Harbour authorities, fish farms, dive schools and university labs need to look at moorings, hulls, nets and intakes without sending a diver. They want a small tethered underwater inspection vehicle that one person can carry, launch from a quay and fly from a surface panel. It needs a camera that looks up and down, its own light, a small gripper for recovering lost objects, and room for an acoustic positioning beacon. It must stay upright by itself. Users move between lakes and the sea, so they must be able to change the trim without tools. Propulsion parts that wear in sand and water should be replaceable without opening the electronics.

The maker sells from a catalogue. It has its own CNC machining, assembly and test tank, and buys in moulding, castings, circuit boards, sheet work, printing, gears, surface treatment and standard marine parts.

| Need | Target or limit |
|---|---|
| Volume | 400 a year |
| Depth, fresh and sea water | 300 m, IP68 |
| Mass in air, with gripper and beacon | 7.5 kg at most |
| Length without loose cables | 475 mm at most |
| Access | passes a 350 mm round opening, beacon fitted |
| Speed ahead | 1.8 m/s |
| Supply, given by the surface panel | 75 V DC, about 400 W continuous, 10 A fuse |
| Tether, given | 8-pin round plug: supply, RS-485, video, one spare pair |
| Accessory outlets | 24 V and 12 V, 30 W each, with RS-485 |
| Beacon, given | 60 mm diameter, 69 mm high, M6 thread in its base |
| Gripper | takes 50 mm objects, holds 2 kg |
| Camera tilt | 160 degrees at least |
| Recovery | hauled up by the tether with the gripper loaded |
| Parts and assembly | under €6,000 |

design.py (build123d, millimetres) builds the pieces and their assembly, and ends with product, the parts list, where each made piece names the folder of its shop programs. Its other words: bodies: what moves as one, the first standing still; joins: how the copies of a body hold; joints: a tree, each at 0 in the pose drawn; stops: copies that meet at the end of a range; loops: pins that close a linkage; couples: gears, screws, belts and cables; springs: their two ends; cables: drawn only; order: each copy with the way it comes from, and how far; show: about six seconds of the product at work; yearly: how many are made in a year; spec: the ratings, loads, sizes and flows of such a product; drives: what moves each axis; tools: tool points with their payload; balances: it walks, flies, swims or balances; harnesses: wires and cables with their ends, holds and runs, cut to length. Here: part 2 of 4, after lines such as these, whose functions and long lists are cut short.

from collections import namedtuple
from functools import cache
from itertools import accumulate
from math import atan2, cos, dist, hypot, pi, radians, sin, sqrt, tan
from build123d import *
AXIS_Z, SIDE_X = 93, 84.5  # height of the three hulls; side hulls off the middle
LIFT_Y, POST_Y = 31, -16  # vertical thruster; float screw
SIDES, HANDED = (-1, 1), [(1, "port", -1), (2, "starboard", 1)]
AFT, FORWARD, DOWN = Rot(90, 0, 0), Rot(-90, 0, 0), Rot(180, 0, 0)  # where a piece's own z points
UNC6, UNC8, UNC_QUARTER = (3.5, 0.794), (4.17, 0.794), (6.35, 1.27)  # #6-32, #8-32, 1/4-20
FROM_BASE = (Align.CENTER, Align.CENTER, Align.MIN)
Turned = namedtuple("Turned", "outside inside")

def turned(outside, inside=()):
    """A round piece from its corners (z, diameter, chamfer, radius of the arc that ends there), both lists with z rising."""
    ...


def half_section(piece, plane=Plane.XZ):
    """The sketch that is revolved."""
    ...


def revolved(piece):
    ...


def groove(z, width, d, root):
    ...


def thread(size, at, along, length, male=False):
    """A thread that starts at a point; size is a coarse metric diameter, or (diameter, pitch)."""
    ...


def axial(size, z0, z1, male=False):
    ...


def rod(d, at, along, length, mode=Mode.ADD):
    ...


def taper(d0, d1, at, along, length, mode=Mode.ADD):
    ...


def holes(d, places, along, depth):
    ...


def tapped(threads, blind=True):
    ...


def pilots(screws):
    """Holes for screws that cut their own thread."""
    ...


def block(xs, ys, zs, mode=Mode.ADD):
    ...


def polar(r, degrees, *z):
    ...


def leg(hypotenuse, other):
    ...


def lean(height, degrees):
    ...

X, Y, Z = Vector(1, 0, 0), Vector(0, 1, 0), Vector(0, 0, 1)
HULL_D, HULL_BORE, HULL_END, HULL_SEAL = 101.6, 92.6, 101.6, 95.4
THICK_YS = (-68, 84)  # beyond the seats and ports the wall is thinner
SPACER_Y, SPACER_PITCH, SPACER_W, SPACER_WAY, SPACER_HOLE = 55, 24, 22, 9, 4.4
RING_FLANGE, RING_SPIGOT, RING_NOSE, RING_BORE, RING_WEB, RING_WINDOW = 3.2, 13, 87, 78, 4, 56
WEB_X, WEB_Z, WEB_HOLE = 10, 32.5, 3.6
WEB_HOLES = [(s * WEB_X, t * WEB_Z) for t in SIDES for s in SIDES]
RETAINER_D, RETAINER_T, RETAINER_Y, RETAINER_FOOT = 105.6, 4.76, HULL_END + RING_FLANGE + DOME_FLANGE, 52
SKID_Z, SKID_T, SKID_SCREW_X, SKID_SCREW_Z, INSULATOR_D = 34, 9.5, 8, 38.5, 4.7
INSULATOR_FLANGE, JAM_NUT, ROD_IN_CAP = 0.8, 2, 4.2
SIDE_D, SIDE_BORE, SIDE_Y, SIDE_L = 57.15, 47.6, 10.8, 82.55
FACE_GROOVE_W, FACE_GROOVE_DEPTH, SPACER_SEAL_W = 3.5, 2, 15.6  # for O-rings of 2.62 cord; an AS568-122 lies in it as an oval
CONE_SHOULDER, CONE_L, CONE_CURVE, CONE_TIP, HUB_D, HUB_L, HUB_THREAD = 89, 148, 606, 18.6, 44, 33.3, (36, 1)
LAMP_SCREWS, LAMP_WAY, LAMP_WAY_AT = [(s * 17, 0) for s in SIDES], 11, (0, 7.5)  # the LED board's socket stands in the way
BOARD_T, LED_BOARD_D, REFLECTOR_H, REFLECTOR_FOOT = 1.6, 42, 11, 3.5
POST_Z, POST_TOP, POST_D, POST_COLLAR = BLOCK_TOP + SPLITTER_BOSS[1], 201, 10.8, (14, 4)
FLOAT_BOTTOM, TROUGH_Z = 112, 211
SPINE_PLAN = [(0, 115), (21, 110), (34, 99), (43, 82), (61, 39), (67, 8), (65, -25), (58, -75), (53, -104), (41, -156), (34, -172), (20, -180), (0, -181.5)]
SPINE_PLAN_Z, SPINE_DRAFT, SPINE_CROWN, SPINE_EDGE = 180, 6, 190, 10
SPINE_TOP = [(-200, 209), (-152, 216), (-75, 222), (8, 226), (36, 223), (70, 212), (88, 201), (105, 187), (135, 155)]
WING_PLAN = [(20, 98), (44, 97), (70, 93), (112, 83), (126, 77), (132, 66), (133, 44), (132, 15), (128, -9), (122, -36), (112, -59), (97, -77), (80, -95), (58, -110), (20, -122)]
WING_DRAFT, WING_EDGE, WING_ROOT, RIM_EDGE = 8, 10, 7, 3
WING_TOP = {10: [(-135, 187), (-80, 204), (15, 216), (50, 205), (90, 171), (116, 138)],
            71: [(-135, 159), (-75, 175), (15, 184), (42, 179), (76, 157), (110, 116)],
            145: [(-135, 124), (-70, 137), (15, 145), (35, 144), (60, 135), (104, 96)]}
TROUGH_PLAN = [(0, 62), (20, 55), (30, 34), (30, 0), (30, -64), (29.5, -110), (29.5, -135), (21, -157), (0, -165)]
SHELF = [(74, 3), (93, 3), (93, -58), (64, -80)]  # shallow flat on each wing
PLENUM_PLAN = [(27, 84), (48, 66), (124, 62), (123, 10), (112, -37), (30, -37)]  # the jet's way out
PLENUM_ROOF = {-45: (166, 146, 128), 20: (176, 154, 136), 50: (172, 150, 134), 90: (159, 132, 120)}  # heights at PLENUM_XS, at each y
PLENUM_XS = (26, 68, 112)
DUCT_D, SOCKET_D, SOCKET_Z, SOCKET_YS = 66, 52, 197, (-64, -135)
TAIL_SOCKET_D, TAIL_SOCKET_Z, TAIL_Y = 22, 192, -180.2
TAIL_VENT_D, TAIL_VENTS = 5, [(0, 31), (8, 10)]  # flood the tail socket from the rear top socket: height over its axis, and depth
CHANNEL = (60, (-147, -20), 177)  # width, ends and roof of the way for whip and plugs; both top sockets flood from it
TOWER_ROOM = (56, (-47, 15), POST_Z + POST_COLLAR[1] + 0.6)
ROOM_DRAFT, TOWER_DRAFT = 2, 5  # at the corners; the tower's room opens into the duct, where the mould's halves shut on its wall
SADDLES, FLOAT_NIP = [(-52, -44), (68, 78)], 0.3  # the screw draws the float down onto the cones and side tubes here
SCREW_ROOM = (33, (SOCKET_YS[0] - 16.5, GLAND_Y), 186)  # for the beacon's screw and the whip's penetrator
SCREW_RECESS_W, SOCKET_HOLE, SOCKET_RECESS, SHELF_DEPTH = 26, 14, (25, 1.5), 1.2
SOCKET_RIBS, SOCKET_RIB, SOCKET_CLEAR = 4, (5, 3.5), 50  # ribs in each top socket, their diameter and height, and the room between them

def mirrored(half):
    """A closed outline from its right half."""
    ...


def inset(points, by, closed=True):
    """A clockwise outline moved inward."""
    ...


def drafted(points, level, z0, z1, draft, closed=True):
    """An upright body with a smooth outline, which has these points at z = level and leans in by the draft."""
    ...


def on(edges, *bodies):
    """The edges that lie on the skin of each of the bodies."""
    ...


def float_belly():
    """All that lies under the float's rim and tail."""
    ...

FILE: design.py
def side_hull_d(y):
    z = max(SIDE_Y - y, 0)
    return SIDE_D - (SIDE_D - HUB_D) * z / CONE_SHOULDER + z * (CONE_SHOULDER - z) / CONE_CURVE


def float_tunnel(more=0.0):
    """The room for the three hulls."""
    clear = 63 + 2 * more
    necks = [p for y0, y1 in SADDLES for p in ((y0 - 3, clear), (y0, side_hull_d(y0) + 2 * more), (y1, side_hull_d(y1) + 2 * more), (y1 + 3, clear))]
    side_room = revolved(turned([(-149, clear), *necks, (149, clear)]))
    with BuildPart() as tunnel:
        with BuildSketch(Plane.XZ):
            Polygon(*mirrored([(0, 138 + more), (SIDE_X, 122.5 + more), (SIDE_X + 3, 75)])[::-1], align=None)
            with Locations((0, AXIS_Z)):
                Circle(54 + more)
        extrude(amount=150, both=True)
        for s in SIDES:
            add(Pos(s * SIDE_X, 0, AXIS_Z) * FORWARD * side_room)
    return tunnel.part


@cache
def above_wing():
    ribs = []
    for x, profile in WING_TOP.items():
        curve = Edge.make_spline([Vector(x, y, z) for y, z in profile], parameters=[0, 60, 150, 179, 219, 272])
        ribs.append(Wire([curve, *Polyline(curve @ 1, (x, profile[-1][0], 260), (x, profile[0][0], 260), curve @ 0).edges()]))
    return Solid.make_loft(ribs)


@cache
def float_skin():
    spine_wall = drafted(mirrored(SPINE_PLAN), SPINE_PLAN_Z, 88, 235, SPINE_DRAFT)
    with BuildLine(Plane.YZ) as back:
        Spline(*SPINE_TOP)
    crowns = []
    for x in (-90, -45, 0, 45, 90):
        curve = back.edge().moved(Location((x, 0, -x * x / 2 / SPINE_CROWN)))
        crowns.append(Wire([curve, *Polyline(curve @ 1, (x, SPINE_TOP[-1][0], 260), (x, SPINE_TOP[0][0], 260), curve @ 0).edges()]))
    above_spine = Solid.make_loft(crowns)
    spine = spine_wall - above_spine
    spine = spine.fillet(SPINE_EDGE, on(spine.edges(), spine_wall, above_spine))
    wing_wall = drafted(WING_PLAN, FLOAT_BOTTOM, 92, 222, WING_DRAFT, closed=False)
    wing = wing_wall - above_wing()
    wing = wing.fillet(WING_EDGE, [max(on(wing.edges(), wing_wall, above_wing()), key=lambda e: e.length)])
    skin = spine + wing + wing.mirror(Plane.YZ)
    skin = skin & Solid.make_box(400, 400, 200, Plane((-200, -220, 102)))
    roots = [e for w in (wing, wing.mirror(Plane.YZ)) for e in on(skin.edges(), spine, w)]
    skin = skin.fillet(WING_ROOT, roots) - float_belly()
    under = [f for f in skin.faces() if f.normal_at(f.edges().sort_by(SortBy.LENGTH)[-1] @ 0.5).Z < -0.1]
    rim = [e for f in under for e in f.edges() if sum(e in g.edges() for g in under) == 1]
    return skin.fillet(RIM_EDGE, rim)


def pocket_from_below(outline, roof, corner, more, draft=ROOM_DRAFT):
    """A drafted room that is open downward; the outline is clockwise, at z = FLOAT_BOTTOM."""
    with BuildPart() as room:
        for z in (FLOAT_BOTTOM - 5, roof + more):
            with BuildSketch(Plane.XY.offset(z)) as plan:
                Polygon(*inset(outline, lean(z - FLOAT_BOTTOM, draft) - more)[::-1], align=None)
                fillet(plan.vertices(), corner)
        loft(ruled=True)
    return room.part


def float_rooms(more=0):
    with BuildPart() as roof:
        for y, heights in PLENUM_ROOF.items():
            with BuildSketch(Plane.XZ.offset(-y)):
                Polygon(*mirrored([*zip(PLENUM_XS, heights), (140, 100)])[::-1], align=None)
        loft(ruled=True)
    rooms = [pocket_from_below(mirrored(PLENUM_PLAN), 190, 7, more) & Pos(0, 0, more) * roof.part]
    for (width, (y0, y1), top), draft in ((CHANNEL, ROOM_DRAFT), (TOWER_ROOM, TOWER_DRAFT), (SCREW_ROOM, ROOM_DRAFT)):
        rooms.append(pocket_from_below(mirrored([(width / 2, y1), (width / 2, y0)]), top, 8, more, draft))
    return rooms


DUCT_THROAT_Z = 165
TAIL_CAP_AT = Pos(0, TAIL_Y, TAIL_SOCKET_Z) * Rot(90 - SPINE_DRAFT, 0, 0)
TAIL_MOUTH, TAIL_SOCKET_DEPTH = Plane(TAIL_CAP_AT).offset(1), 13
TAIL_HOLES = [(TAIL_SOCKET_D, TAIL_MOUTH.origin, TAIL_SOCKET_DEPTH), *((TAIL_VENT_D, TAIL_MOUTH.from_local_coords((0, height, -TAIL_SOCKET_DEPTH)), depth) for height, depth in TAIL_VENTS)]


def make_float(drilled=True):
    trough = drafted(mirrored(TROUGH_PLAN), TROUGH_Z, TROUGH_Z, 230, -50)
    skin, rooms, tunnel = float_skin() - trough, float_rooms(), float_tunnel()
    skin = skin.fillet(8, [e for e in skin.edges() if e.bounding_box().min.Z > TROUGH_Z + 0.1 and on([e], trough, float_skin())])
    wing_top = above_wing().moved(Pos(0, 0, -SHELF_DEPTH))
    with BuildPart() as shelf:
        with BuildSketch(Plane.XY.offset(140)) as plan:
            Polygon(*SHELF[::-1], align=None)
            fillet(plan.vertices().sort_by(Axis.Y)[1:], 8)
            fillet(plan.vertices().sort_by(Axis.Y)[0], 2)
        extrude(amount=48)
        add(wing_top, mode=Mode.INTERSECT)
    with BuildPart() as part:
        add(skin)
        for cutter in (tunnel, *rooms, shelf.part, shelf.part.mirror(Plane.YZ)):
            add(cutter, mode=Mode.SUBTRACT)
        taper(DUCT_D - 0.6, DUCT_D + 1.8, (0, LIFT_Y, DUCT_THROAT_Z), Z, 65, Mode.SUBTRACT)
        for z, flare in ((POST_TOP + FLOAT_NIP, 0), (TROUGH_Z + 2, 10)):
            with BuildSketch(Plane((0, POST_Y + 12, z))):
                SlotCenterToCenter(24, SCREW_RECESS_W + flare, rotation=90)
        loft(ruled=True, mode=Mode.SUBTRACT)
        taper(POST_D + 0.4, POST_D + 1.1, (0, POST_Y, TOWER_ROOM[2] - 1), Z, 18, Mode.SUBTRACT)
        for y, roof in zip(SOCKET_YS, (SCREW_ROOM[2], CHANNEL[2])):
            taper(SOCKET_D, SOCKET_D + 0.6, (0, y, SOCKET_Z), Z, 16, Mode.SUBTRACT)
            with Locations((0, y, SOCKET_Z)), PolarLocations((SOCKET_CLEAR + SOCKET_RIB[0]) / 2, SOCKET_RIBS, 180 / SOCKET_RIBS):
                Cone(SOCKET_RIB[0] / 2, SOCKET_RIB[0] / 2 - 0.3, SOCKET_RIB[1], align=FROM_BASE)
            taper(SOCKET_RECESS[0], SOCKET_RECESS[0] - 0.2, (0, y, SOCKET_Z), -Z, SOCKET_RECESS[1], Mode.SUBTRACT)
            taper(SOCKET_HOLE, SOCKET_HOLE + 0.9, (0, y, roof - 1), Z, SOCKET_Z - roof + 1, Mode.SUBTRACT)
        if drilled:
            for d, at, depth in TAIL_HOLES:
                holes(d, [at], -TAIL_MOUTH.z_dir, depth)
                taper(d, 0, at - TAIL_MOUTH.z_dir * depth, -TAIL_MOUTH.z_dir, 0.3 * d, Mode.SUBTRACT)  # the drill's point
    return part.part


# Both caps are pushed into the foam, where a barb holds them
TOP_CAP = turned([(-10, SOCKET_D - 1), (-6, SOCKET_D + 2.2), (-6, SOCKET_D + 1.6), (0, SOCKET_D + 1.6), (0, 57), (3, 57), (4.5, 53)], [(-10, SOCKET_D - 5), (0.5, SOCKET_D - 5), (0.5, 0)])
TAIL_CAP = turned([(-10, TAIL_SOCKET_D - 1.2), (-6, TAIL_SOCKET_D + 1.2), (-6, TAIL_SOCKET_D + 0.5), (0, TAIL_SOCKET_D + 0.5), (0, 25.4), (1.6, 25.4, 0.7)], [(-10, 16), (-1.5, 16), (-1.5, 0)])
CAP_VENT = (4.5, 1.2)  # a slot across the top cap's skirt and under its flange lets the socket's air out: width, and height over the seat


def make_top_cap():
    width, height = CAP_VENT
    with BuildPart() as cap:
        revolve(half_section(TOP_CAP), Axis.Z)
        block((-SOCKET_D, SOCKET_D), (-width / 2, width / 2), (TOP_CAP.outside[0][0], height), Mode.SUBTRACT)
    return cap.part


def make_tail_cap():
    return revolved(TAIL_CAP)


# ---------------------------------------------------------------- Camera; sizes from the tilt axis
TILT_Y, TILT_RANGE = 114, 90
FOCUS_RANGE = 240  # each way, 0.67 of travel; under water the 2.8 mm lens needs 0.38 from far away to the dome's face
FRAME_Y, FRAME_T = HULL_END - RING_SPIGOT + RING_WEB - TILT_Y, 3
CAMERA_W, CAMERA_YS, CRADLE_XS, CRADLE_H, CRADLE_FRONT, COVER_T = 26, (-10.2, 4), (-20, 21), 31, 6, 2
CHEEK_XS, AXLE_D, PEG_Z = (-32.3, -24.3), 6, 9
TILT_BUSH = (AXLE_D, 8, 8)
SERVO_XS, SERVO_W, SERVO_H, SERVO_EAR, SERVO_HOLES, SPLINE = (-4.5, 15.5), 8.5, 20, (-6, -5), (-7, 18), (4, 3.5)
Gear = namedtuple("Gear", "module teeth width")
TILT_GEAR, LENS_GEAR, FOCUS_PINION, BACKLASH = Gear(0.8, 40, 4), Gear(0.5, 54, 3), Gear(0.5, 26, 4), 0.08
TILT_SPREAD = 0.25  # the tilt gears' centres stand this much wide, which leaves the nylon room to grow when warm and damp
TILT_SERVO = Location(Plane((CRADLE_XS[0] + 0.5, -TILT_GEAR.module * TILT_GEAR.teeth - TILT_SPREAD, 0), x_dir=-Z, z_dir=-X))
FOCUS_SERVO = Location(Plane((0, 10, LENS_GEAR.module * (LENS_GEAR.teeth + FOCUS_PINION.teeth) / 2), x_dir=X, z_dir=Y))
INTERFACE_X, INTERFACE_AT, INTERFACE, INTERFACE_HOLES = 7.5, (-43, 6), (28, 40), [(0, s * 16.5) for s in SIDES]
ear_seats = lambda servo: [(servo * Pos(x, 0, SERVO_EAR[0])).position for x in SERVO_HOLES]
BASE_SCREWS = [*(thread(2, at, X, 5) for at in ear_seats(TILT_SERVO)), *(thread(2, (INTERFACE_X, INTERFACE_AT[0] + y, INTERFACE_AT[1] + z), -X, 6) for y, z in INTERFACE_HOLES)]
COVER_SCREWS, INSERT = [(-16.6, 9), (17, -9)], (3, 4, 4)
CRADLE_SCREWS = [*(thread(2, at, -Y, 6) for at in ear_seats(FOCUS_SERVO)), *(thread(2, (x, CAMERA_YS[0], z), Y, 5.5) for x, z in COVER_SCREWS)]


def make_camera_base():
    servo_y, wall_x = TILT_SERVO.position.Y, ear_seats(TILT_SERVO)[0].X
    with BuildPart() as base:
        with BuildSketch(Plane.XZ.offset(-FRAME_Y)):
            Circle(RING_BORE / 2 - 0.4)
            RectangleRounded(RING_WINDOW, RING_WINDOW, 13, mode=Mode.SUBTRACT)
            with Locations((16, 0)):
                Rectangle(RING_BORE, RING_BORE, align=(Align.MIN, Align.CENTER), mode=Mode.SUBTRACT)
            with Locations(*WEB_HOLES):
                Circle(1.7, mode=Mode.SUBTRACT)
        extrude(amount=-FRAME_T)
        block((CHEEK_XS[0], -RING_WINDOW / 2), (FRAME_Y, 0), (-7, 7))
        rod(14, (CHEEK_XS[0], 0, 0), X, CHEEK_XS[1] - CHEEK_XS[0])
        holes(TILT_BUSH[1] + 0.1, [(CHEEK_XS[0], 0, 0)], X, 10)
        block((-31.5, -RING_WINDOW / 2), (-46, FRAME_Y), (9.5, 21))  # arm
        block((-30, 4.5), (-46, -32), (18, 21))  # shelf
        block((wall_x, wall_x + 5), (-40, servo_y + SERVO_W / 2), (-21.5, 19))  # servo wall
        block((wall_x, wall_x + 5), (servo_y - SERVO_W / 2 - 0.25, 0), (-SERVO_XS[1] - 0.25, -SERVO_XS[0] + 0.25), Mode.SUBTRACT)
        block((1.5, 4.5), (-46, -37), (-13.5, 25.5))  # board bracket
        block((wall_x, 4.5), (-40, -37), (-13.5, -8))
        for t in BASE_SCREWS[2:]:
            rod(5.4, t["from"], -X, 4)
        pilots(BASE_SCREWS)
    return base.part


def make_camera_cradle():
    half, ear_y = CAMERA_W / 2 + 0.2, ear_seats(FOCUS_SERVO)[0].Y
    with BuildPart() as cradle:
        block(CRADLE_XS, (CAMERA_YS[0], CRADLE_FRONT), (-CRADLE_H / 2, CRADLE_H / 2))
        fillet(cradle.edges().filter_by(Axis.Y).group_by(Axis.Z)[0], 3)
        for xs in ((SERVO_XS[0] - 5.5, SERVO_XS[0] - 0.25), (SERVO_XS[1] + 0.25, CRADLE_XS[1])):
            block(xs, (ear_y - 6, ear_y), (CRADLE_H / 2, FOCUS_SERVO.position.Z + 3.5))
        rod(2.9, (CRADLE_XS[0], 0, PEG_Z), -X, 3.5)  # keys the tilt gear
        block((-half, half), CAMERA_YS, (-half, half), Mode.SUBTRACT)
        block((0, CRADLE_XS[1]), (CAMERA_YS[0], 3), (-3, 3), Mode.SUBTRACT)  # the camera's lead leaves along the tilt axis
        holes(16, [(0, 0, 0)], Y, CRADLE_FRONT)
        holes(INSERT[1] + 0.05, [(CRADLE_XS[0], 0, 0)], X, INSERT[2])
        holes(INSERT[0] + 0.3, [(CRADLE_XS[0], 0, 0)], X, 7)
        pilots(CRADLE_SCREWS)
    return cradle.part


def make_cradle_cover():
    with BuildPart() as cover:
        block(CRADLE_XS, (-CRADLE_H / 2, CRADLE_H / 2), (0, COVER_T))
        fillet(cover.edges().filter_by(Axis.Z), 3)
        holes(2.4, [(x, y, 0) for x, y in COVER_SCREWS], Z, COVER_T)
    return cover.part


AXLE_L = CRADLE_XS[0] - TILT_GEAR.width - CHEEK_XS[0] + 0.1
AXLE = turned([(-9.5, 3, 0.3), (0, 3), (0, AXLE_D - 0.03, 0.3), (AXLE_L, AXLE_D - 0.03), (AXLE_L, 9), (AXLE_L + 2.4, 9, 0.4)])
AXLE_THREADS, AXLE_SLOT = [axial(3, -9.5, -3, male=True)], (1.2, 1.2)


def make_tilt_axle():
    with BuildPart() as axle:
        revolve(half_section(AXLE), Axis.Z)
        block((-6, 6), (-AXLE_SLOT[0] / 2, AXLE_SLOT[0] / 2), (AXLE.outside[-1][0] - AXLE_SLOT[1], 20), Mode.SUBTRACT)
    return axle.part


def gear_blank(gear, inside, hub=()):
    tip = gear.module * (gear.teeth + 2)
    return turned([(0, tip), (gear.width, tip), *hub], inside)


SPLINE_BORE = SPLINE[0] - 0.03
SPLINE_SEAT = [(0, SPLINE_BORE), (3, SPLINE_BORE), (3, 2.2), (4, 2.2)]
TILT_GEAR_BLANK, SERVO_GEAR_BLANK = gear_blank(TILT_GEAR, [(0, 3.1), (TILT_GEAR.width, 3.1)]), gear_blank(TILT_GEAR, SPLINE_SEAT)
LENS_D, LENS_HUB = 14, (22, 8)
LENS_GEAR_THREADS = [thread(2, (-LENS_HUB[0] / 2, 0, 5.5), X, 5)]
LENS_GEAR_BLANK = gear_blank(LENS_GEAR, [(0, LENS_D + 0.08), (LENS_HUB[1], LENS_D + 0.08)], [(LENS_GEAR.width, LENS_HUB[0]), (LENS_HUB[1], LENS_HUB[0])])
FOCUS_PINION_BLANK = gear_blank(FOCUS_PINION, SPLINE_SEAT)


def toothed(gear, blank):
    """Involute teeth of 20 degrees, the first on +x."""
    pitch_r = gear.module * gear.teeth / 2
    base_r, root_r, tip_r = pitch_r * cos(radians(20)), pitch_r - 1.25 * gear.module, pitch_r + gear.module
    involute = lambda r: leg(r, base_r) / base_r - atan2(leg(r, base_r), base_r) if r > base_r else 0
    half = lambda r: ((pi * gear.module / 2 - BACKLASH) / 2 / pitch_r + involute(pitch_r) - involute(r)) * 180 / pi
    radii = [root_r + (tip_r - root_r) * k / 4 for k in range(5)]
    step = 360 / gear.teeth
    tooth = [*(Edge.make_spline([Vector(polar(r, s * half(r))) for r in radii]) for s in SIDES),
             Edge.make_three_point_arc(*(polar(tip_r, s * half(tip_r)) for s in (-1, 0, 1))), Edge.make_three_point_arc(*(polar(root_r, a) for a in (half(root_r), step / 2, step - half(root_r))))]
    rim = Face(Wire([e.rotate(Axis.Z, k * step) for k in range(gear.teeth) for e in tooth]))
    with BuildPart() as wheel:
        extrude(rim, gear.width, dir=Z)
        revolve(half_section(Turned(blank.inside, [])), Axis.Z, mode=Mode.SUBTRACT)
    return wheel.part


def make_tilt_gear():
    with BuildPart() as gear:
        add(toothed(TILT_GEAR, TILT_GEAR_BLANK))
        holes(3, [(PEG_Z, 0, 0)], Z, TILT_GEAR.width)
    return gear.part


def make_servo_gear():
    return toothed(TILT_GEAR, SERVO_GEAR_BLANK)


def make_lens_gear():
    with BuildPart() as gear:
        add(toothed(LENS_GEAR, LENS_GEAR_BLANK))
        rod(LENS_HUB[0], (0, 0, 0), Z, LENS_HUB[1])
        holes(LENS_GEAR_BLANK.inside[0][1], [(0, 0, 0)], Z, LENS_HUB[1])
        tapped(LENS_GEAR_THREADS, blind=False)
    return gear.part


def make_focus_pinion():
    return toothed(FOCUS_PINION, FOCUS_PINION_BLANK)


# ---------------------------------------------------------------- Boards and heat sink
# The sink's milled end stands square on the rear ring, and its back clears the bore. Thermal putty, laid on half as thick again, fills that gap:
# the board set is carried in a little high, and lowered into the putty just before the ring enters the tube
SINK_GAP, PUTTY_W, SINK_LIFT = 0.8, 52, 1.5
SINK_Y, SINK_L, SINK_W, SINK_R, SINK_TOP = RING_SPIGOT - HULL_END, 122, 56, HULL_BORE / 2 - SINK_GAP, -29
SINK_WALL, SINK_CELLS = 2, [(-19, -13), (-7, 7), (13, 19)]  # the webs between the cells take the screws
BOARD_GAP, STANDOFF_L = 3, 25
GAP_PAD, GAP_PAD_Y, REAR_PAD, REAR_PAD_Y = (56, 40, 3.5), 4, (36, 64, 3.5), -49  # squeezed under the bridges, and under converters and lamp drivers
POWER_Z = AXIS_Z + SINK_TOP + BOARD_GAP
CPU_Z = POWER_Z + BOARD_T + STANDOFF_L
CPU_HOLES = [(s * 22, y) for y in (-81, -29) for s in SIDES]
POWER_HOLES = [*CPU_HOLES, *((s * 22, 28) for s in SIDES)]
POWER_BOARD, CPU_BOARD, NAV_BOARD = (72, -86, 57), (62, -85, -13), (44, -23, 5)  # width, and y of both ends
NAV_Y, NAV_HOLES, NAV_BLOCK = -101, [(s * 4.5, 0) for s in SIDES], (28, 14.287, 9.525)
SINK_THREADS = [*(thread(3, (s * WEB_X, 0, -WEB_Z), Y, 9) for s in SIDES), *(thread(3, (x, y - SINK_Y, SINK_TOP), -Z, 6.5) for x, y in POWER_HOLES)]


def make_heat_sink():
    with BuildSketch() as cells:
        for x0, x1 in SINK_CELLS:
            with Locations((x0, SINK_TOP - SINK_WALL)):
                Rectangle(x1 - x0, SINK_R, align=(Align.MIN, Align.MAX))
        Circle(SINK_R - SINK_WALL, mode=Mode.INTERSECT)
        fillet(cells.vertices(), 1)
    with BuildPart() as sink:
        with BuildSketch(Plane.XZ):
            Circle(SINK_R)
            with Locations((0, SINK_TOP)):
                Rectangle(SINK_W, SINK_R, align=(Align.CENTER, Align.MAX), mode=Mode.INTERSECT)
            add(cells.sketch, mode=Mode.SUBTRACT)
        extrude(amount=-SINK_L)
        tapped(SINK_THREADS)
    return sink.part


def make_sink_putty():
    with BuildPart() as putty:
        with BuildSketch(Plane.XZ):
            Circle(HULL_BORE / 2)
            Circle(SINK_R, mode=Mode.SUBTRACT)
            Rectangle(PUTTY_W, HULL_BORE, align=(Align.CENTER, Align.MAX), mode=Mode.INTERSECT)
        extrude(amount=SINK_Y + SINK_L - THICK_YS[0])
    return putty.part


def make_gap_pad(size):
    with BuildPart() as pad:
        with BuildSketch():
            RectangleRounded(*size[:2], 2)
        extrude(amount=size[2])
    return pad.part


NAV_BLOCK_AT = (0, SINK_Y - RING_WEB, POWER_Z)
NAV_BLOCK_THREADS = [thread(2.5, (x, NAV_Y + y - NAV_BLOCK_AT[1], 0), -Z, NAV_BLOCK[2]) for x, y in NAV_HOLES]
NAV_BLOCK_HOLES = [(s * WEB_X, 0, AXIS_Z - WEB_Z - POWER_Z) for s in SIDES]


def make_compass_bracket():
    width, length, height = NAV_BLOCK
    with BuildPart() as bracket:
        block((-width / 2, width / 2), (-length, 0), (-height, 0))
        holes(3.4, NAV_BLOCK_HOLES, -Y, length)
        tapped(NAV_BLOCK_THREADS, blind=False)
    return bracket.part


def board(width, y0, y1, places, d):
    with BuildPart() as plate:
        with BuildSketch():
            with Locations((0, (y0 + y1) / 2)):
                RectangleRounded(width, y1 - y0, 2)
            with Locations(*places):
                Circle(d / 2, mode=Mode.SUBTRACT)
        extrude(amount=BOARD_T)
    return plate.part


def make_power_board():
    return board(*POWER_BOARD, POWER_HOLES, 3.2)


def make_cpu_board():
    return board(*CPU_BOARD, CPU_HOLES, 3.2)


def make_navigation_board():
    return board(*NAV_BOARD, NAV_HOLES, 2.7)


def make_camera_interface():
    return board(INTERFACE[0], -INTERFACE[1] / 2, INTERFACE[1] / 2, INTERFACE_HOLES, 2.2)


def make_led_board():
    with BuildPart() as plate:
        rod(LED_BOARD_D, (0, 0, 0), Z, BOARD_T)
        holes(2.7, [(x, y, 0) for x, y in LAMP_SCREWS], Z, BOARD_T)
    return plate.part


# ---------------------------------------------------------------- Skid and ballast pods
POD_X, POD_W, POD_R, POD_END, POD_DRAFT, POD_WALL = 60.5, 16.2, 26.8, 152.5, 0.6, 3.2  # z of the pods' pieces counts from their split
POD_ARC_Y, POD_FRONT, POD_HINGE_Y, POD_EAR_R, POD_TONGUE = POD_END - POD_R, 135, -143.7, 10, 11
EAR_RECESS_R = POD_EAR_R + 0.3
WEIGHT, WEIGHT_L, POCKET_PITCH, POCKET_W, POCKET_L = 7.938, 30, 89, 9, 65
# Each weight stands in a slot of its own, pinched by four ribs, and a gutter drains the slots
SLOTS, SLOT_PITCH, SLOT_W, GRIP_RIB, GRIP_PINCH, GUTTER_W = range(-12, 12), 9.6, 8.7, (1.2, 8), 0.09, 2
# Of the set of 48 weights these are fitted in each pod, which leave the vehicle with claw and beacon just light in fresh water; the sea takes six more a side
TRIM_SLOTS = range(8, 12)
SCREW_BAY, END_BAY_Y = 18.8, 124.2
LATCH_BAY_YS = (END_BAY_Y - SLOT_PITCH, POD_FRONT - 3.4)
LATCH_BAY_W, LATCH_BAY_CORNER = 10.6, 1.4  # in the lid: corners of half the wall, with a flat between them for latch and spring
BODY_FRONT, SHUT_OFF_DRAFT = POD_FRONT + 1, 3  # the mould's halves shut on each other in the body's open front end, so it leans
POCKETS = [(y - POCKET_L / 2, min(y + POCKET_L / 2, LATCH_BAY_YS[0] - 2.7)) for y in (-POCKET_PITCH, 0, POCKET_PITCH)]
POD_SCREWS = [(s * POCKET_PITCH / 2, SKID_SCREW_Z - POD_R) for s in SIDES]
LATCH_PIN, LATCH_BOSS, LATCH_BACK, LATCH_W, LATCH_EDGE, LATCH_CHEEK, PIN_D = (138.6, -17.5), 3.2, 139.5, 11, 1, (128.2, 143.5, 10.2), 3
CATCH_PIN, HOOK_W, HOOK_T, HOOK_PLAY = (131, 13), 8.2, 4.2, 0.25
SPRING_Z, SPRING_YS, SPRING_ROOM, LATCH_CORNER, LATCH_OPEN = -4.4, (LATCH_BAY_YS[1] - 10.5, LATCH_BAY_YS[1]), 9.4, 1.3, 7
POD_FOOT_Y, POD_SEAM_Y, POD_VENT_Y = 47, 113, -127
FOOT_RING = turned([(0, 13), (1.4, 12.6)], [(0, 3.5), (0.4, 6.5), (1.4, 9.5)])  # leaves a domed button in each foot
DRAIN_D, DRAIN_YS, HINGE_HEAD = 3, [*(SLOT_PITCH * k for k in (-12, -6, -4, 4)), 118], (7, 1)
# Each pocket and screw bay lets its air out through the roof; in the pockets the vent parts the rib between two weights
AIR_VENT_D, AIR_VENT_YS = 5, [SLOT_PITCH * (k + 0.5) for k in (-7, -5, 0, 4, 10)]
SKID_HALF = POD_X - POD_W / 2 + lean(SKID_Z - POD_R, POD_DRAFT)
SKID_PLAN = [(21.5, RETAINER_Y), (21.5, 88), (SKID_HALF, 69), (SKID_HALF, -79), (26, -98), (26, -RETAINER_Y)]
SKID_TROUGH, SKID_EDGE, ROPE_Y, CLAMP_X, CLAMP_YS = (30, 1.8), 1, -82.5, 8.3, (-37.5, 74)
SKID_HOLES = [*((0, 17.8 * k) for k in range(-3, 4)), *((s * CLAMP_X, y) for y in (-83, -62.5, -45, 43, 51) for s in SIDES)]
SUPPORT_Y, SUPPORT_T, SUPPORT_SCREW_X, SUPPORT_FOOT = 21, 18, 36, 4
SUPPORT_SCREW_YS = (-4.5, 4.5)
SKID_END_THREADS = [thread(UNC6, (s * SKID_SCREW_X, e * RETAINER_Y, SKID_SCREW_Z - SKID_Z), -e * Y, 15) for e in SIDES for s in SIDES]
SKID_EDGE_THREADS = [thread(4, (s * SKID_HALF, y, SKID_SCREW_Z - SKID_Z), -s * X, 16) for s in SIDES for y, _ in POD_SCREWS]
SKID_TOP_THREADS = [thread(3, (s * SUPPORT_SCREW_X, SUPPORT_Y + y, SKID_T), -Z, 7) for s in SIDES for y in SUPPORT_SCREW_YS]
TROUGH_FLOOR = SKID_T - SKID_TROUGH[1]
SKID_UNDER_THREADS = [thread(3, (s * CLAMP_X, y, 0), Z, TROUGH_FLOOR) for y in CLAMP_YS for s in SIDES]
# The strain relief is screwed into a knurled steel anchor, whose flange lies in the plate's top
ANCHOR_D, ANCHOR_FLANGE, ANCHOR_SHANK = 8, 10.5, 6
ROPE_ANCHOR = turned([(0, ANCHOR_D + 0.08, 0.4), (ANCHOR_SHANK, ANCHOR_D + 0.08), (ANCHOR_SHANK, ANCHOR_FLANGE - 0.2), (TROUGH_FLOOR, ANCHOR_FLANGE - 0.2)], [(0, UNC8[0]), (TROUGH_FLOOR, UNC8[0])])
ANCHOR_THREADS = [axial(UNC8, 0, TROUGH_FLOOR)]


def make_rope_anchor():
    return revolved(ROPE_ANCHOR)


def make_skid_plate():
    width, depth = SKID_TROUGH
    with BuildPart() as plate:
        with BuildSketch() as plan:
            Polygon(*mirrored(SKID_PLAN)[::-1], align=None)
            fillet([v for v in plan.vertices() if abs(v.Y) < RETAINER_Y - 1 and abs(v.X) < SKID_HALF - 1], 8)
            fillet([v for v in plan.vertices() if abs(v.Y) > RETAINER_Y - 1], 2)
        extrude(amount=SKID_T)
        fillet(plate.edges().group_by(Axis.Z)[0], SKID_EDGE)
        block((-width / 2, width / 2), (-RETAINER_Y, RETAINER_Y), (SKID_T - depth, SKID_T), Mode.SUBTRACT)
        holes(3.4, [(x, y, 0) for x, y in SKID_HOLES], Z, SKID_T)
        holes(ANCHOR_D, [(0, ROPE_Y, 0)], Z, SKID_T)
        holes(ANCHOR_FLANGE, [(0, ROPE_Y, ANCHOR_SHANK)], Z, SKID_T)
        tapped(SKID_END_THREADS + SKID_EDGE_THREADS + SKID_TOP_THREADS)
        tapped(SKID_UNDER_THREADS, blind=False)
    return plate.part


SKID_TOP = SKID_Z + SKID_T
SUPPORT = [(32, 0), (52, 0), (52, 11), (66, 13), (78, 26), (63, 36), (50, 16), (42, SUPPORT_FOOT), (32, SUPPORT_FOOT)]  # (x, height over the plate)


def make_thruster_support():
    with BuildPart() as support:
        with BuildSketch(Plane.XZ) as side:
            Polygon(*SUPPORT, align=None)
            fillet([v for v in side.vertices() if 1 < v.Y < 20 and v.X > 40], 3.5)
            with Locations((SIDE_X, AXIS_Z - SKID_TOP)):
                Circle(SIDE_D / 2, mode=Mode.SUBTRACT)
        extrude(amount=SUPPORT_T / 2, both=True)
        holes(3.4, [(SUPPORT_SCREW_X, y, 0) for y in SUPPORT_SCREW_YS], Z, SUPPORT_FOOT)
    return support.part


def slab(side_view, width, up):
    """A side view (y, z) drawn out across the pod: this wide at the split, and narrowing by the draft upward (1) or downward (-1)."""
    with BuildPart() as body:
        with BuildSketch(Plane.XZ):
            Polygon(*((s * (width / 2 - up * lean(z, POD_DRAFT)), z) for s, z in ((1, -30), (1, 30), (-1, 30), (-1, -30))), align=None)
        extrude(amount=POD_END + 10, both=True)
        extrude(Plane.YZ * side_view, POD_W, both=True, mode=Mode.INTERSECT)
    return body.part

def bay(y0, y1, depth, front_draft=POD_DRAFT):
    """The side view of a drafted pocket that opens at the split."""
    corners = [(y0, 0), (y1, 0), (y1 - lean(abs(depth), front_draft), depth), (y0 + lean(abs(depth), POD_DRAFT), depth)]
    return Face(Wire.make_polygon(corners[:: 1 if depth > 0 else -1]))


def pod_side(r):
    with BuildSketch() as side:
        SlotCenterToCenter(2 * POD_ARC_Y, 2 * r)
    return side.sketch


def hinge_disc(r):
    return Face(Wire.make_circle(r, Plane((POD_HINGE_Y, 0, 0))))


def pod_shell(up):
    front, draft = (BODY_FRONT, SHUT_OFF_DRAFT) if up > 0 else (POD_FRONT, POD_DRAFT)
    shell = slab(pod_side(POD_R) & bay(-POD_END - 5, front, up * 30, draft), POD_W, up)
    seam = Pos(POD_SEAM_Y, 0) * Face.make_rect(0.8, 2 * POD_R)
    return shell.fillet(2.5, [e for e in shell.edges() if abs(e.center().X) > 5 and abs(e.center().Z) > 15]) - (slab(seam, POD_W + 2, up) - slab(seam, POD_W - 0.6, up))


def latch_cheeks(up):
    y0, y1, height = LATCH_CHEEK
    side = bay(y0, y1, up * height)
    if up < 0:  # the lid's cheeks run on down into the lugs for the latch's pin
        (y, z), r = LATCH_PIN, LATCH_BOSS + 0.6
        lug = bay(POD_FRONT - 1, y + r + 0.2, z - r)
        side += lug.fillet_2d(r - 0.3, lug.vertices().group_by(Axis.Y)[0])
    return slab(side, POD_W + 0.6, up) - slab(bay(y0 - 1, y1 + 1, up * POD_R), LATCH_W + 0.5, -up)


def make_pod_body(drilled=True):
    floor, hollow = POD_R - POD_WALL, pod_side(POD_R - POD_WALL + 0.4)
    swing = lambda y: y + floor**2 / 2 / (y - POD_HINGE_Y)  # the weights swing out with the lid, past each pocket's front wall
    bays = [*(bay(y0, swing(y1), floor) for y0, y1 in POCKETS), *(bay(swing(y - SCREW_BAY / 2), y + SCREW_BAY / 2, floor) for y, _ in POD_SCREWS), hollow & bay(swing(LATCH_BAY_YS[0]), POD_END, 30)]
    rooms = [*(slab(b, POCKET_W, 1) for b in bays), slab(hollow & bay(-POD_END, -END_BAY_Y, 30), 7.3, 1), slab(bay(-POD_END, -130, -POD_EAR_R), 7.3, 1)]
    headroom = WEIGHT_L - floor + 0.8
    ribs = slab(Pos(0, headroom) * bay(-END_BAY_Y + 1, LATCH_BAY_YS[0] - 1, floor), 2, -1)  # hold the weights down
    rooms = [room - ribs for room in rooms[:len(POCKETS)]] + rooms[len(POCKETS):] + [slab(bay(-POCKET_PITCH, POCKET_PITCH, headroom), POCKET_W, 1)]
    recess = slab(hinge_disc(EAR_RECESS_R), 2 * POD_W - 2, 1) - slab(hinge_disc(2 * POD_EAR_R), POD_TONGUE, -1)
    shell, tongue = pod_shell(1) + latch_cheeks(1), slab(hinge_disc(POD_EAR_R - 2), POD_TONGUE, -1)
    with BuildPart() as body:
        add(shell)
        add(recess, mode=Mode.SUBTRACT)
        add(tongue)
        for room in rooms:
            add(room, mode=Mode.SUBTRACT)
        holes(DRAIN_D, [(0, POD_VENT_Y, POD_R)], -Z, POD_WALL + 1)
        for y in AIR_VENT_YS:
            taper(AIR_VENT_D, AIR_VENT_D + 2 * lean(POD_R, POD_DRAFT), (0, y, POD_R), -Z, POD_R, Mode.SUBTRACT)
        if drilled:
            holes(PIN_D + 0.1, [(-POD_W, POD_HINGE_Y, 0)], X, 2 * POD_W)
            holes(PIN_D - 0.05, [(-POD_W, *CATCH_PIN)], X, 2 * POD_W)
            for y, z in POD_SCREWS:
                holes(4.5, [(-POD_W, y, z)], X, 2 * POD_W)
                for s in SIDES:
                    taper(9.2, 4.5, (s * POD_W / 2, y, z), -s * X, 2.35, Mode.SUBTRACT)
    return body.part


def weight_slot():
    depth, (rib_w, rib_h) = POD_R - POD_WALL, GRIP_RIB
    with BuildPart() as slot:
        with BuildSketch():
            Rectangle(SLOT_W, SLOT_W)
        extrude(amount=-depth, taper=POD_DRAFT)
        for turn in range(0, 360, 90):
            with BuildSketch(Plane(polar((WEIGHT - GRIP_PINCH) / 2, turn, -depth), x_dir=polar(1, turn, 0), z_dir=polar(1, turn - 90, 0))):
                Polygon((0, 0), (0.6, 0), (0.6, rib_h + 3), (0, rib_h), align=None)
            extrude(amount=rib_w / 2, both=True, mode=Mode.SUBTRACT)
    return slot.part


def latch_bay(hollow):
    side = (hollow & bay(*LATCH_BAY_YS, -30)).face()
    room = slab(side.fillet_2d(LATCH_BAY_CORNER + 0.5, [v for v in side.vertices() if v.Y < -1 and abs(v.X - POD_ARC_Y) > 1]), LATCH_BAY_W, -1)
    return room.fillet(LATCH_BAY_CORNER, [e for e in room.edges() if abs(e.center().X) > 1 and e.center().Z < -1])


def make_pod_lid(drilled=True):
    floor, hollow, slot = POD_WALL - POD_R, pod_side(POD_R - POD_WALL + 0.4), weight_slot()
    gutter = Pos(SLOT_W / 4, 0, 0) * slab(bay(SLOT_PITCH * SLOTS[0], SLOT_PITCH * SLOTS[-1], floor), GUTTER_W, -1)
    rooms = [gutter, latch_bay(hollow), slab((hollow & bay(-POD_END, -END_BAY_Y, -30)) + bay(-POD_END - 5, -135, -13), POD_TONGUE + 0.4, -1)]
    ears = slab(hinge_disc(POD_EAR_R) & pod_side(POD_R) & bay(-POD_END - 5, 0, 30), POD_W, 1) - slab(hinge_disc(2 * POD_EAR_R), POD_TONGUE + 0.4, -1)
    shell = pod_shell(-1) + latch_cheeks(-1)
    with BuildPart() as lid:
        add(shell)
        add(ears)
        for s in SIDES:
            taper(POD_W + 0.6, POD_W + 0.6 - 2 * lean(POD_R, POD_DRAFT), (0, s * POD_FOOT_Y, 0), -Z, POD_R)
            add(Pos(0, s * POD_FOOT_Y, -POD_R) * revolved(FOOT_RING), mode=Mode.SUBTRACT)
        with Locations(*((0, SLOT_PITCH * k) for k in SLOTS)):
            add(slot, mode=Mode.SUBTRACT)
        for room in rooms:
            add(room, mode=Mode.SUBTRACT)
        holes(DRAIN_D, [(0, y, -POD_R) for y in DRAIN_YS], Z, POD_WALL)
        if drilled:
            holes(PIN_D - 0.05, [(-POD_W, POD_HINGE_Y, 0), (-POD_W, *LATCH_PIN)], X, 2 * POD_W)
    return lid.part


def make_pod_latch(drilled=True):
    """It turns about its foot and is pulled open by its top, so whatever strikes the runner's nose presses it shut. Its tail reaches behind the lid's front wall and holds the spring.
    The hook's face is square to the pull, and its back is a lead-in."""
    pivot, pull = Vector(LATCH_PIN), (Vector(CATCH_PIN) - Vector(LATCH_PIN)).normalized()
    seat, aft = Vector(CATCH_PIN) + pull * (PIN_D / 2 + HOOK_PLAY), Vector(-pull.Y, pull.X)
    tip, throat, root = seat + aft * 1.25, seat - aft * 3, LATCH_BACK + 1
    top, roof, floor, back = throat.Y + HOOK_T, SPRING_Z + SPRING_ROOM / 2, SPRING_Z - SPRING_ROOM / 2, SPRING_YS[0] - HOOK_T
    lip = SPRING_YS[1] - lean(floor - pivot.Y, LATCH_OPEN) - 0.15  # meets the wall when the latch is open; the pad under the roof meets it when shut
    hook = [tip, throat, (root, throat.Y), (root, top), (tip.X + 3.6, top), tip + (-0.25, 0.6)]
    window = [(SPRING_YS[0], floor), (SPRING_YS[0], roof), (POD_FRONT, roof + LATCH_CORNER)]
    tail = [(root, roof + LATCH_CORNER + HOOK_T), (back, roof + HOOK_T), (back, floor - 3), (lip, floor - 3), (lip, floor), *window, (POD_FRONT, roof - 4), (root, roof - 4)]
    with BuildPart() as latch:
        with BuildSketch(Plane.YZ) as side:
            with Locations((POD_ARC_Y, 0)):
                Circle(POD_R)
            with Locations((LATCH_BACK, pivot.Y - LATCH_BOSS)):
                Rectangle(POD_R, 2 * POD_R, align=Align.MIN, mode=Mode.INTERSECT)
            fillet([v for v in side.vertices() if abs(v.Y) > 1], LATCH_EDGE + 0.3)
        extrude(amount=LATCH_W / 2, both=True)
        fillet(latch.faces().filter_by(Axis.X).edges(), LATCH_EDGE)
        with BuildSketch(Plane.YZ) as arms:
            Polygon(*tail, align=None)
            fillet([arms.vertices().sort_by_distance(corner)[0] for corner in map(Vector, window)], LATCH_CORNER)
            Polygon(*hook, align=None)
            with Locations(pivot + 0.6 * X):
                SlotCenterToCenter(1.2, 2 * LATCH_BOSS)
        extrude(amount=HOOK_W / 2, both=True)
        if drilled:
            holes(PIN_D + 0.1, [(-POD_W, *LATCH_PIN)], X, 2 * POD_W)
    return latch.part


def make_weight():
    with BuildPart() as weight:
        Box(WEIGHT, WEIGHT, WEIGHT_L, align=FROM_BASE)
    return weight.part


# ---------------------------------------------------------------- Claw: a lead screw pulls the rod, whose pin swings two parallel linkages shut
CLAW_Z, CLAW_D, CLAW_BORE, CLAW_YS, CLAW_SEAL, CLAW_THREAD, CLAW_DEPTH = 17.5, 22.225, 16.5, (-52, 109), 19.1, (18, 1), 25
CLAW_L = CLAW_YS[1] - CLAW_YS[0]
CLAW_MOUTH = [(0, CLAW_SEAL + 0.8), (0.8, CLAW_SEAL), (6, CLAW_SEAL), (6, 18), *groove(CLAW_DEPTH - 2, 2, 18, 18.3)[:3], (CLAW_DEPTH, CLAW_BORE)]
CLAW_TUBE = turned([(0, CLAW_D), (CLAW_L, CLAW_D)], [*CLAW_MOUTH, *((CLAW_L - z, d) for z, d in CLAW_MOUTH[::-1])])
CLAW_TUBE_THREADS = [axial(CLAW_THREAD, 6, CLAW_DEPTH - 2), axial(CLAW_THREAD, CLAW_L - 6, CLAW_L - CLAW_DEPTH + 2)]
CLAW_GROOVE, PUSH_D, PUSH_GROOVE = (-4, 2.4, CLAW_SEAL - 0.1, 16.3), 6.35, (-2.4, 2.4, 6.5, 9.15)  # O-rings AS568-016 and 010
PUSH_COLLAR, COLLAR_WAY, COLLAR_STOP = (8.5, 2), 9, -4.6  # with the claw open, the rod's collar meets a shoulder in the nose
CLAW_SPIGOT = [(-12.5, 18, 0.6), *groove(-7.5, 2, 18, 16.4)[:3], (-5.5, CLAW_SEAL - 0.1, 0.3), *groove(*CLAW_GROOVE), (0, CLAW_SEAL - 0.1)]
CLAW_SPIGOT_THREAD = axial(CLAW_THREAD, -12.5, -7.5, male=True)
NOSE_FLANGE, NOSE_L, NOSE_STUD, CLAW_CAP_L, PENETRATOR = 3, 11.5, (12, 1), 22, (10, 1)
CLAW_NOSE = turned([*CLAW_SPIGOT, (0, 22), (NOSE_FLANGE, 22, 0.8), *groove(NOSE_FLANGE, 2, 12, 10.6)[1:], (NOSE_L, 12, 0.6)],
                   [(-12.5, COLLAR_WAY), (COLLAR_STOP, COLLAR_WAY), (COLLAR_STOP, PUSH_GROOVE[2]), *groove(*PUSH_GROOVE), (NOSE_L, PUSH_GROOVE[2])])
CLAW_NOSE_THREADS = [CLAW_SPIGOT_THREAD, axial(NOSE_STUD, NOSE_L, NOSE_FLANGE + 2, male=True)]
CLAW_CAP = turned([*CLAW_SPIGOT, (0, 25, 0.8), (CLAW_CAP_L, 25, 3)], [(-12.5, 9), (CLAW_CAP_L - 10, 9), (CLAW_CAP_L - 10, 10), (CLAW_CAP_L, 10)])
CLAW_CAP_THREADS = [CLAW_SPIGOT_THREAD, axial(PENETRATOR, CLAW_CAP_L, CLAW_CAP_L - 10)]
CARRIER_T, CARRIER_SCREWS = 5, [(s * 5.6, 0) for s in SIDES]
CARRIER_HOLES = [*CARRIER_SCREWS, *((y, x) for x, y in CARRIER_SCREWS)]  # two are for a pin spanner
CARRIER, CARRIER_THREADS = turned([(0, 18, 0.2), (CARRIER_T, 18, 0.5)], [(0, 6), (CARRIER_T, 6)]), [axial(CLAW_THREAD, CARRIER_T, 0, male=True)]
HEAD_Y, HEAD_T, HEAD_SLOT_Y, HEAD_WAY, HEAD_PLAN = CLAW_YS[1] + NOSE_FLANGE, 18, 12, 9, [(13, 30), (23, 21), (23, 15), (11, 0)]
LINK_L, LINK_W, LINK_T, LINK_PLAY, INNER_PIVOT, OUTER_PIVOT, CLAW_OPEN = 32, 7.5, 8, 0.3, (9, 24), (18, 17), 62
FORK_L, FORK_W, TONGUE_T, TONGUE_L = 13, 9, 2.6, 8
CLAW_STROKE = 2 * lean(INNER_PIVOT[0], CLAW_OPEN / 2)
PUSH_L, PUSH_PIN_Z = 43, 39
PUSH_Y = HEAD_Y + INNER_PIVOT[1] + CLAW_STROKE / 2 - PUSH_PIN_Z
# The tongue's milled edges pass the O-ring untouched; a cone behind them, rounded into the rod, then spreads the ring (ISO 3601-2)
TONGUE_D, LEAD_IN_Z, LEAD_IN_ANGLE, LEAD_IN_R = 5.5, 28.5, 15, 4
BLEND_Z, BLEND_D = LEAD_IN_Z + LEAD_IN_R * sin(radians(LEAD_IN_ANGLE)), PUSH_D - 2 * LEAD_IN_R * (1 - cos(radians(LEAD_IN_ANGLE)))
LEAD_IN = [(LEAD_IN_Z, PUSH_D), (BLEND_Z, BLEND_D, 0, LEAD_IN_R), (BLEND_Z + lean((BLEND_D - TONGUE_D) / 2, 90 - LEAD_IN_ANGLE), TONGUE_D)]
PUSH_ROD = turned([(0, PUSH_COLLAR[0], 0.3), PUSH_COLLAR[::-1], (PUSH_COLLAR[1], PUSH_D), *LEAD_IN, (PUSH_L, TONGUE_D, 0.4)], [(0, 4), (19, 4), (19, 3.3), (20.4, 3.3), (21, 0)])
PUSH_ROD_THREADS = [axial(4, 0, 19)]
HEAD_LOCK_L, HEAD_RECESS = 3, (11, 11, 2)  # the recess's width, start and depth; an aluminium set screw keeps the head level on its thread, which threadlocker seals
HEAD_THREADS = [thread(NOSE_STUD, (0, 0, 0), Y, 9.5), thread(3, (0, 5, HEAD_T / 2), -Z, HEAD_LOCK_L + 0.5)]
JAW_T, JAW_SLOT_Y, JAW_TIP = 14, 5, (6.6, 26, (-3.6, 33))  # the forked tip's gap, where it starts, and its pin
HEAD_PINS = [(s * x, y) for x, y in (INNER_PIVOT, OUTER_PIVOT) for s in SIDES]
JAW_PINS = [(0, 0), (OUTER_PIVOT[0] - INNER_PIVOT[0], OUTER_PIVOT[1] - INNER_PIVOT[1])]
PAD_T, PAD_PROUD, PAD_YS, PAD_W = 1.5, 0.6, (27, 41), (JAW_T - JAW_TIP[0]) / 2  # rubber pads in the forked tips meet before the metal does
JAW_FACE, NOTCH_Y, NOTCH = PAD_PROUD - INNER_PIVOT[0], 19, 5 - PAD_PROUD  # a square V in each face locks round a bar or rope
JAW = [(JAW_FACE, 44), (JAW_FACE, NOTCH_Y + NOTCH), (JAW_FACE + NOTCH, NOTCH_Y), (JAW_FACE, NOTCH_Y - NOTCH), (JAW_FACE, 8), (-5, -3), (5, -12), (13, -12), (15, -4), (-3, 44)]
# No steel lies in the wet pivots: the pins are aluminium rivets, set flush in anodised and countersunk holes, and the links turn on plastic bushes
PIN_TIGHT, PIN_FREE, PIN_HEAD, BUSH_SEAT, CLAW_EDGE = PIN_D - 0.02, PIN_D + 0.1, 4.7, 4.5, 1
LINK_BUSH = (PIN_D + 0.06, BUSH_SEAT + 0.03, LINK_T)
LINK_EYE = BUSH_SEAT + 0.03  # reamed oversize: the hard coat closes the eye to the bush's seat, and so gives the press fit


def make_claw_tube():
    return revolved(CLAW_TUBE)


def make_claw_nose():
    return revolved(CLAW_NOSE)


def make_claw_cap():
    return revolved(CLAW_CAP)


def make_motor_carrier():
    with BuildPart() as carrier:
        revolve(half_section(CARRIER), Axis.Z)
        holes(2.2, [(x, y, 0) for x, y in CARRIER_HOLES], Z, CARRIER_T)
    return carrier.part


def make_push_rod():
    with BuildPart() as push:
        revolve(half_section(PUSH_ROD), Axis.Z)
        for s in SIDES:
            block((-PUSH_D, PUSH_D), (s * TONGUE_T / 2, s * PUSH_D), (PUSH_PIN_Z - TONGUE_L, PUSH_L), Mode.SUBTRACT)
        holes(PIN_TIGHT, [(0, -PUSH_D, PUSH_PIN_Z)], Y, 2 * PUSH_D)
    return push.part


def rivet_holes(places, thickness):
    for x, y in places:
        holes(PIN_FREE, [(x, y, -thickness / 2)], Z, thickness)
        for s in SIDES:
            taper(PIN_HEAD, PIN_FREE, (x, y, s * thickness / 2), -s * Z, (PIN_HEAD - PIN_FREE) / 2, Mode.SUBTRACT)


def make_claw_head():
    gap = (LINK_T + LINK_PLAY) / 2
    with BuildPart() as head:
        with BuildSketch() as plan:
            Polygon(*mirrored(HEAD_PLAN)[::-1], align=None)
            fillet(plan.vertices(), 3)
        extrude(amount=HEAD_T / 2, both=True)
        fillet(head.faces().filter_by(Axis.Z).edges(), CLAW_EDGE)
        block((-30, 30), (HEAD_SLOT_Y, 40), (-gap, gap), Mode.SUBTRACT)
        width, start, depth = HEAD_RECESS
        with BuildSketch(Plane((0, start, HEAD_T / 2 - depth)), Plane((0, start, -HEAD_T / 2))):
            RectangleRounded(width, 30, 2.2, align=(Align.CENTER, Align.MIN))
        extrude(amount=depth, mode=Mode.SUBTRACT)
        tapped(HEAD_THREADS)
        holes(HEAD_WAY, [(0, 0, 0)], Y, HEAD_SLOT_Y)
        rivet_holes(HEAD_PINS, HEAD_T)
    return head.part


def make_outer_link():
    with BuildPart() as link:
        with BuildSketch(Plane((0, LINK_L / 2, 0))):
            SlotCenterToCenter(LINK_L, LINK_W, rotation=90)
        extrude(amount=LINK_T / 2, both=True)
        holes(LINK_EYE, [(0, y, -LINK_T / 2) for y in (0, LINK_L)], Z, LINK_T)
    return link.part


def make_drive_link():
    with BuildPart() as link:
        with BuildSketch(Plane.XY.offset(LINK_T / 2).rotated((0, 0, 180 + CLAW_OPEN / 2))):
            Rectangle(FORK_L, FORK_W, align=(Align.MIN, Align.CENTER))
            Circle(FORK_W / 2)
            with Locations((FORK_L, 0)):
                SlotCenterToCenter(2 * (FORK_L - INNER_PIVOT[0]) + 0.6, PIN_FREE, mode=Mode.SUBTRACT)
            Circle(LINK_EYE / 2, mode=Mode.SUBTRACT)
        extrude(amount=(TONGUE_T + LINK_PLAY - LINK_T) / 2)
        add(make_outer_link())
    return link.part


def make_jaw():
    gap, (tip_gap, tip_y, tip_pin) = (LINK_T + LINK_PLAY) / 2, JAW_TIP
    with BuildPart() as jaw:
        with BuildSketch() as plan:
            Polygon(*JAW, align=None)
            fillet(plan.vertices(), 2)
        extrude(amount=JAW_T / 2, both=True)
        fillet(jaw.faces().filter_by(Axis.Z).edges(), CLAW_EDGE)
        block((-20, 20), (-20, JAW_SLOT_Y), (-gap, gap), Mode.SUBTRACT)
        block((-20, 20), (tip_y, 50), (-tip_gap / 2, tip_gap / 2), Mode.SUBTRACT)
        block((-20, PAD_T - INNER_PIVOT[0]), PAD_YS, (-JAW_T, JAW_T), Mode.SUBTRACT)  # seat of the pads
        rivet_holes([*JAW_PINS, tip_pin], JAW_T)
    return jaw.part


def make_jaw_pad():
    with BuildPart() as pad:
        block((0, PAD_T), PAD_YS, (-PAD_W / 2, PAD_W / 2))
    return pad.part


CLAMP_W, CLAMP_L, CLAMP_GAP, CLAMP_SCREW_X, CLAMP_SEAT, CAP_H, CAP_SEAT = 36, 24, 1, 14.4, 13, 15, 8
CLAMP_THREADS = [thread(3, (s * CLAMP_SCREW_X, 0, CLAMP_GAP / 2), Z, 9.5) for s in SIDES]


def make_clamp_base():
    with BuildPart() as base:
        block((-CLAMP_W / 2, CLAMP_W / 2), (-CLAMP_L / 2, CLAMP_L / 2), (CLAMP_GAP / 2, SKID_Z - CLAW_Z))
        holes(CLAW_D, [(0, -CLAMP_L, 0)], Y, 2 * CLAMP_L)
        holes(3.4, [(s * CLAMP_X, 0, 0) for s in SIDES], Z, SKID_Z)
        holes(6, [(s * CLAMP_X, 0, 0) for s in SIDES], Z, CLAMP_SEAT)
        tapped(CLAMP_THREADS)
    return base.part


def make_clamp_cap():
    with BuildPart() as cap:
        block((-CLAMP_W / 2, CLAMP_W / 2), (-CLAMP_L / 2, CLAMP_L / 2), (-CAP_H, -CLAMP_GAP / 2))
        chamfer(cap.edges().filter_by(Axis.Y).group_by(Axis.Z)[0], 6)
        holes(CLAW_D, [(0, -CLAMP_L, 0)], Y, 2 * CLAMP_L)
        holes(3.4, [(s * CLAMP_SCREW_X, 0, 0) for s in SIDES], -Z, CAP_H)
        holes(6, [(s * CLAMP_SCREW_X, 0, -CAP_SEAT) for s in SIDES], -Z, CAP_H)
    return cap.part


# ---------------------------------------------------------------- Bought parts
def hexagon(across, z, height, mode=Mode.ADD):
    with BuildSketch(Plane.XY.offset(z)) as six:
        RegularPolygon(across / 2, 6, major_radius=False)
    extrude(six.sketch, height, mode=mode)


SOCKET_HEADS = {2: (3.8, 2, 1.5), 2.5: (4.5, 2.5, 2), 3: (5.5, 3, 2.5), UNC8[0]: (6.86, 4.17, 3.57)}  # diameter, height, key
PAN_HEADS = {2: (4, 1.6), 2.5: (5, 2.1), 3: (5.6, 2.4), UNC6[0]: (6.86, 2.46), UNC8[0]: (8.18, 2.92), 6: (12, 4.6), UNC_QUARTER[0]: (12.5, 4.45)}


def make_socket_screw(d, length):
    head, height, key = SOCKET_HEADS[d]
    with BuildPart() as screw:
        revolve(half_section(turned([(-length, d, 0.12 * d), (0, d), (0, head), (height, head, 0.09 * d)])), Axis.Z)
        hexagon(key, height, -0.55 * height, Mode.SUBTRACT)
    return screw.part


def make_pan_screw(d, length):
    head, height = PAN_HEADS[d]
    with BuildPart() as screw:
        revolve(half_section(turned([(-length, d, 0.12 * d), (0, d), (0, head), (0.45 * height, head), (height, 0.58 * head, 0, 0.7 * height)])), Axis.Z)
        with BuildSketch(Plane.XY.offset(height)):
            for angle in (0, 90):
                Rectangle(0.5 * head, 0.12 * head, rotation=angle)
        extrude(amount=-0.6 * height, mode=Mode.SUBTRACT)
    return screw.part


def make_tapping_screw():
    return revolved(turned([(-6, 0.4), (-4.4, 2), (0, 2), (0, 3.8), (0.96, 3.8), (1.66, 2.6)]))


def make_pod_screw():
    with BuildPart() as screw:
        revolve(half_section(turned([(-30, 4, 0.4), (-2.48, 4), (0, 8.96)])), Axis.Z)
        hexagon(2.5, 0, -1.8, Mode.SUBTRACT)
    return screw.part


POD_PIN_L = 16


def make_hinge_pin():
    return revolved(turned([(-POD_PIN_L, PIN_D, 0.3), (0, PIN_D), (0, HINGE_HEAD[0]), (*HINGE_HEAD[::-1], 0.4)]))


def make_rivet(length):
    """As set: its hollow end is flared into the far countersink, and the shank doesn't swell."""
    head = (PIN_HEAD - PIN_D) / 2
    return revolved(turned([(0, PIN_HEAD), (head, PIN_D), (length - head, PIN_D), (length, PIN_HEAD)], [(length - 2, 0), (length - 2, 2), (length - head, 2), (length, PIN_D)]))


SET_SCREW_L = 5


def make_set_screw(d, length):
    with BuildPart() as screw:
        revolve(half_section(turned([(-length, d, 0.12 * d), (0, d)])), Axis.Z)
        hexagon(d / 2, 0, -0.4 * length, Mode.SUBTRACT)
    return screw.part


def make_nut(d, across, height):
    with BuildPart() as nut:
        hexagon(across, 0, height)
        revolve(half_section(turned([(0, across - 0.1), (0.1 * d, 1.17 * across), (height - 0.1 * d, 1.17 * across), (height, across - 0.1)])), Axis.Z, mode=Mode.INTERSECT)
        holes(d, [(0, 0, 0)], Z, height)
    return nut.part


def make_cap_nut(d, across):
    crown = 0.95 * across
    with BuildPart() as nut:
        add(make_nut(d, across, 0.8 * d))
        revolve(half_section(turned([(0.8 * d, crown), (2 * d - crown / 2, crown), (2 * d, 0, 0, crown / 2)])), Axis.Z)
        holes(d, [(0, 0, 0)], Z, 1.2 * d)
    return nut.part


def make_washer(bore, outside, thickness):
    return revolved(turned([(0, outside), (thickness, outside)], [(0, bore), (thickness, bore)]))


def make_insert(d, outside, length):
    return revolved(turned([(-length, outside), (0, outside)], [(-length, d), (0, d)]))


def make_insulator(bore, shank, flange):
    """Keeps a wet stainless fastener off the aluminium."""
    return revolved(turned([(-4.5, shank), (0, shank), (0, flange), (INSULATOR_FLANGE, flange)], [(-4.5, bore), (INSULATOR_FLANGE, bore)]))


BUSH_RIM = 1.5


def make_cable_bush(hole, length):
    """Keeps wires off the metal; the rib under its flange grips the hole."""
    shank, rib, flange = hole - 0.2, hole + 0.2, hole + 2 * BUSH_RIM
    return revolved(turned([(-length, shank), (-2.2, shank), (-1.6, rib), (0, rib), (0, flange), (0.8, flange)], [(-length, hole - 1), (0.8, hole - 1)]))


def make_o_ring(mean, cord):
    with BuildPart() as ring:
        Torus(mean / 2, cord / 2)
    return ring.part


def make_groove_ring(seat, cord):
    """An O-ring as it lies stretched in that groove."""
    return make_o_ring((seat[2] + seat[3]) / 2 + 0.05, cord)


def make_spacer_o_ring():
    with BuildPart() as ring:
        with BuildSketch() as oval:
            SlotCenterToCenter(SPACER_PITCH, SPACER_SEAL_W)
        path = oval.sketch.wire()
        sweep(Face(Wire.make_circle(2.62 / 2, Plane(path @ 0, z_dir=path % 0))), path)
    return ring.part


SPRING_WIRE, SPRING_D, SPRING_FREE, SPRING_TURNS = 1, 8, 14, 5


def make_latch_spring():
    """As fitted."""
    height = SPRING_YS[1] - SPRING_YS[0] - SPRING_WIRE
    with BuildPart() as spring:
        with BuildLine() as coil:
            Helix(height / SPRING_TURNS, height, (SPRING_D - SPRING_WIRE) / 2, center=(0, 0, SPRING_WIRE / 2))
        sweep(Face(Wire.make_circle(SPRING_WIRE / 2, Plane(coil.line @ 0, z_dir=coil.line % 0))), coil.line, is_frenet=True)
    return spring.part


STANDOFF_THREADS = [axial(3, 0, -10, male=True), axial(3, STANDOFF_L, STANDOFF_L - 8)]


def make_standoff():
    with BuildPart() as standoff:
        hexagon(5.5, 0, STANDOFF_L)
        rod(3, (0, 0, 0), -Z, 10)
        tapped(STANDOFF_THREADS[1:])
    return standoff.part
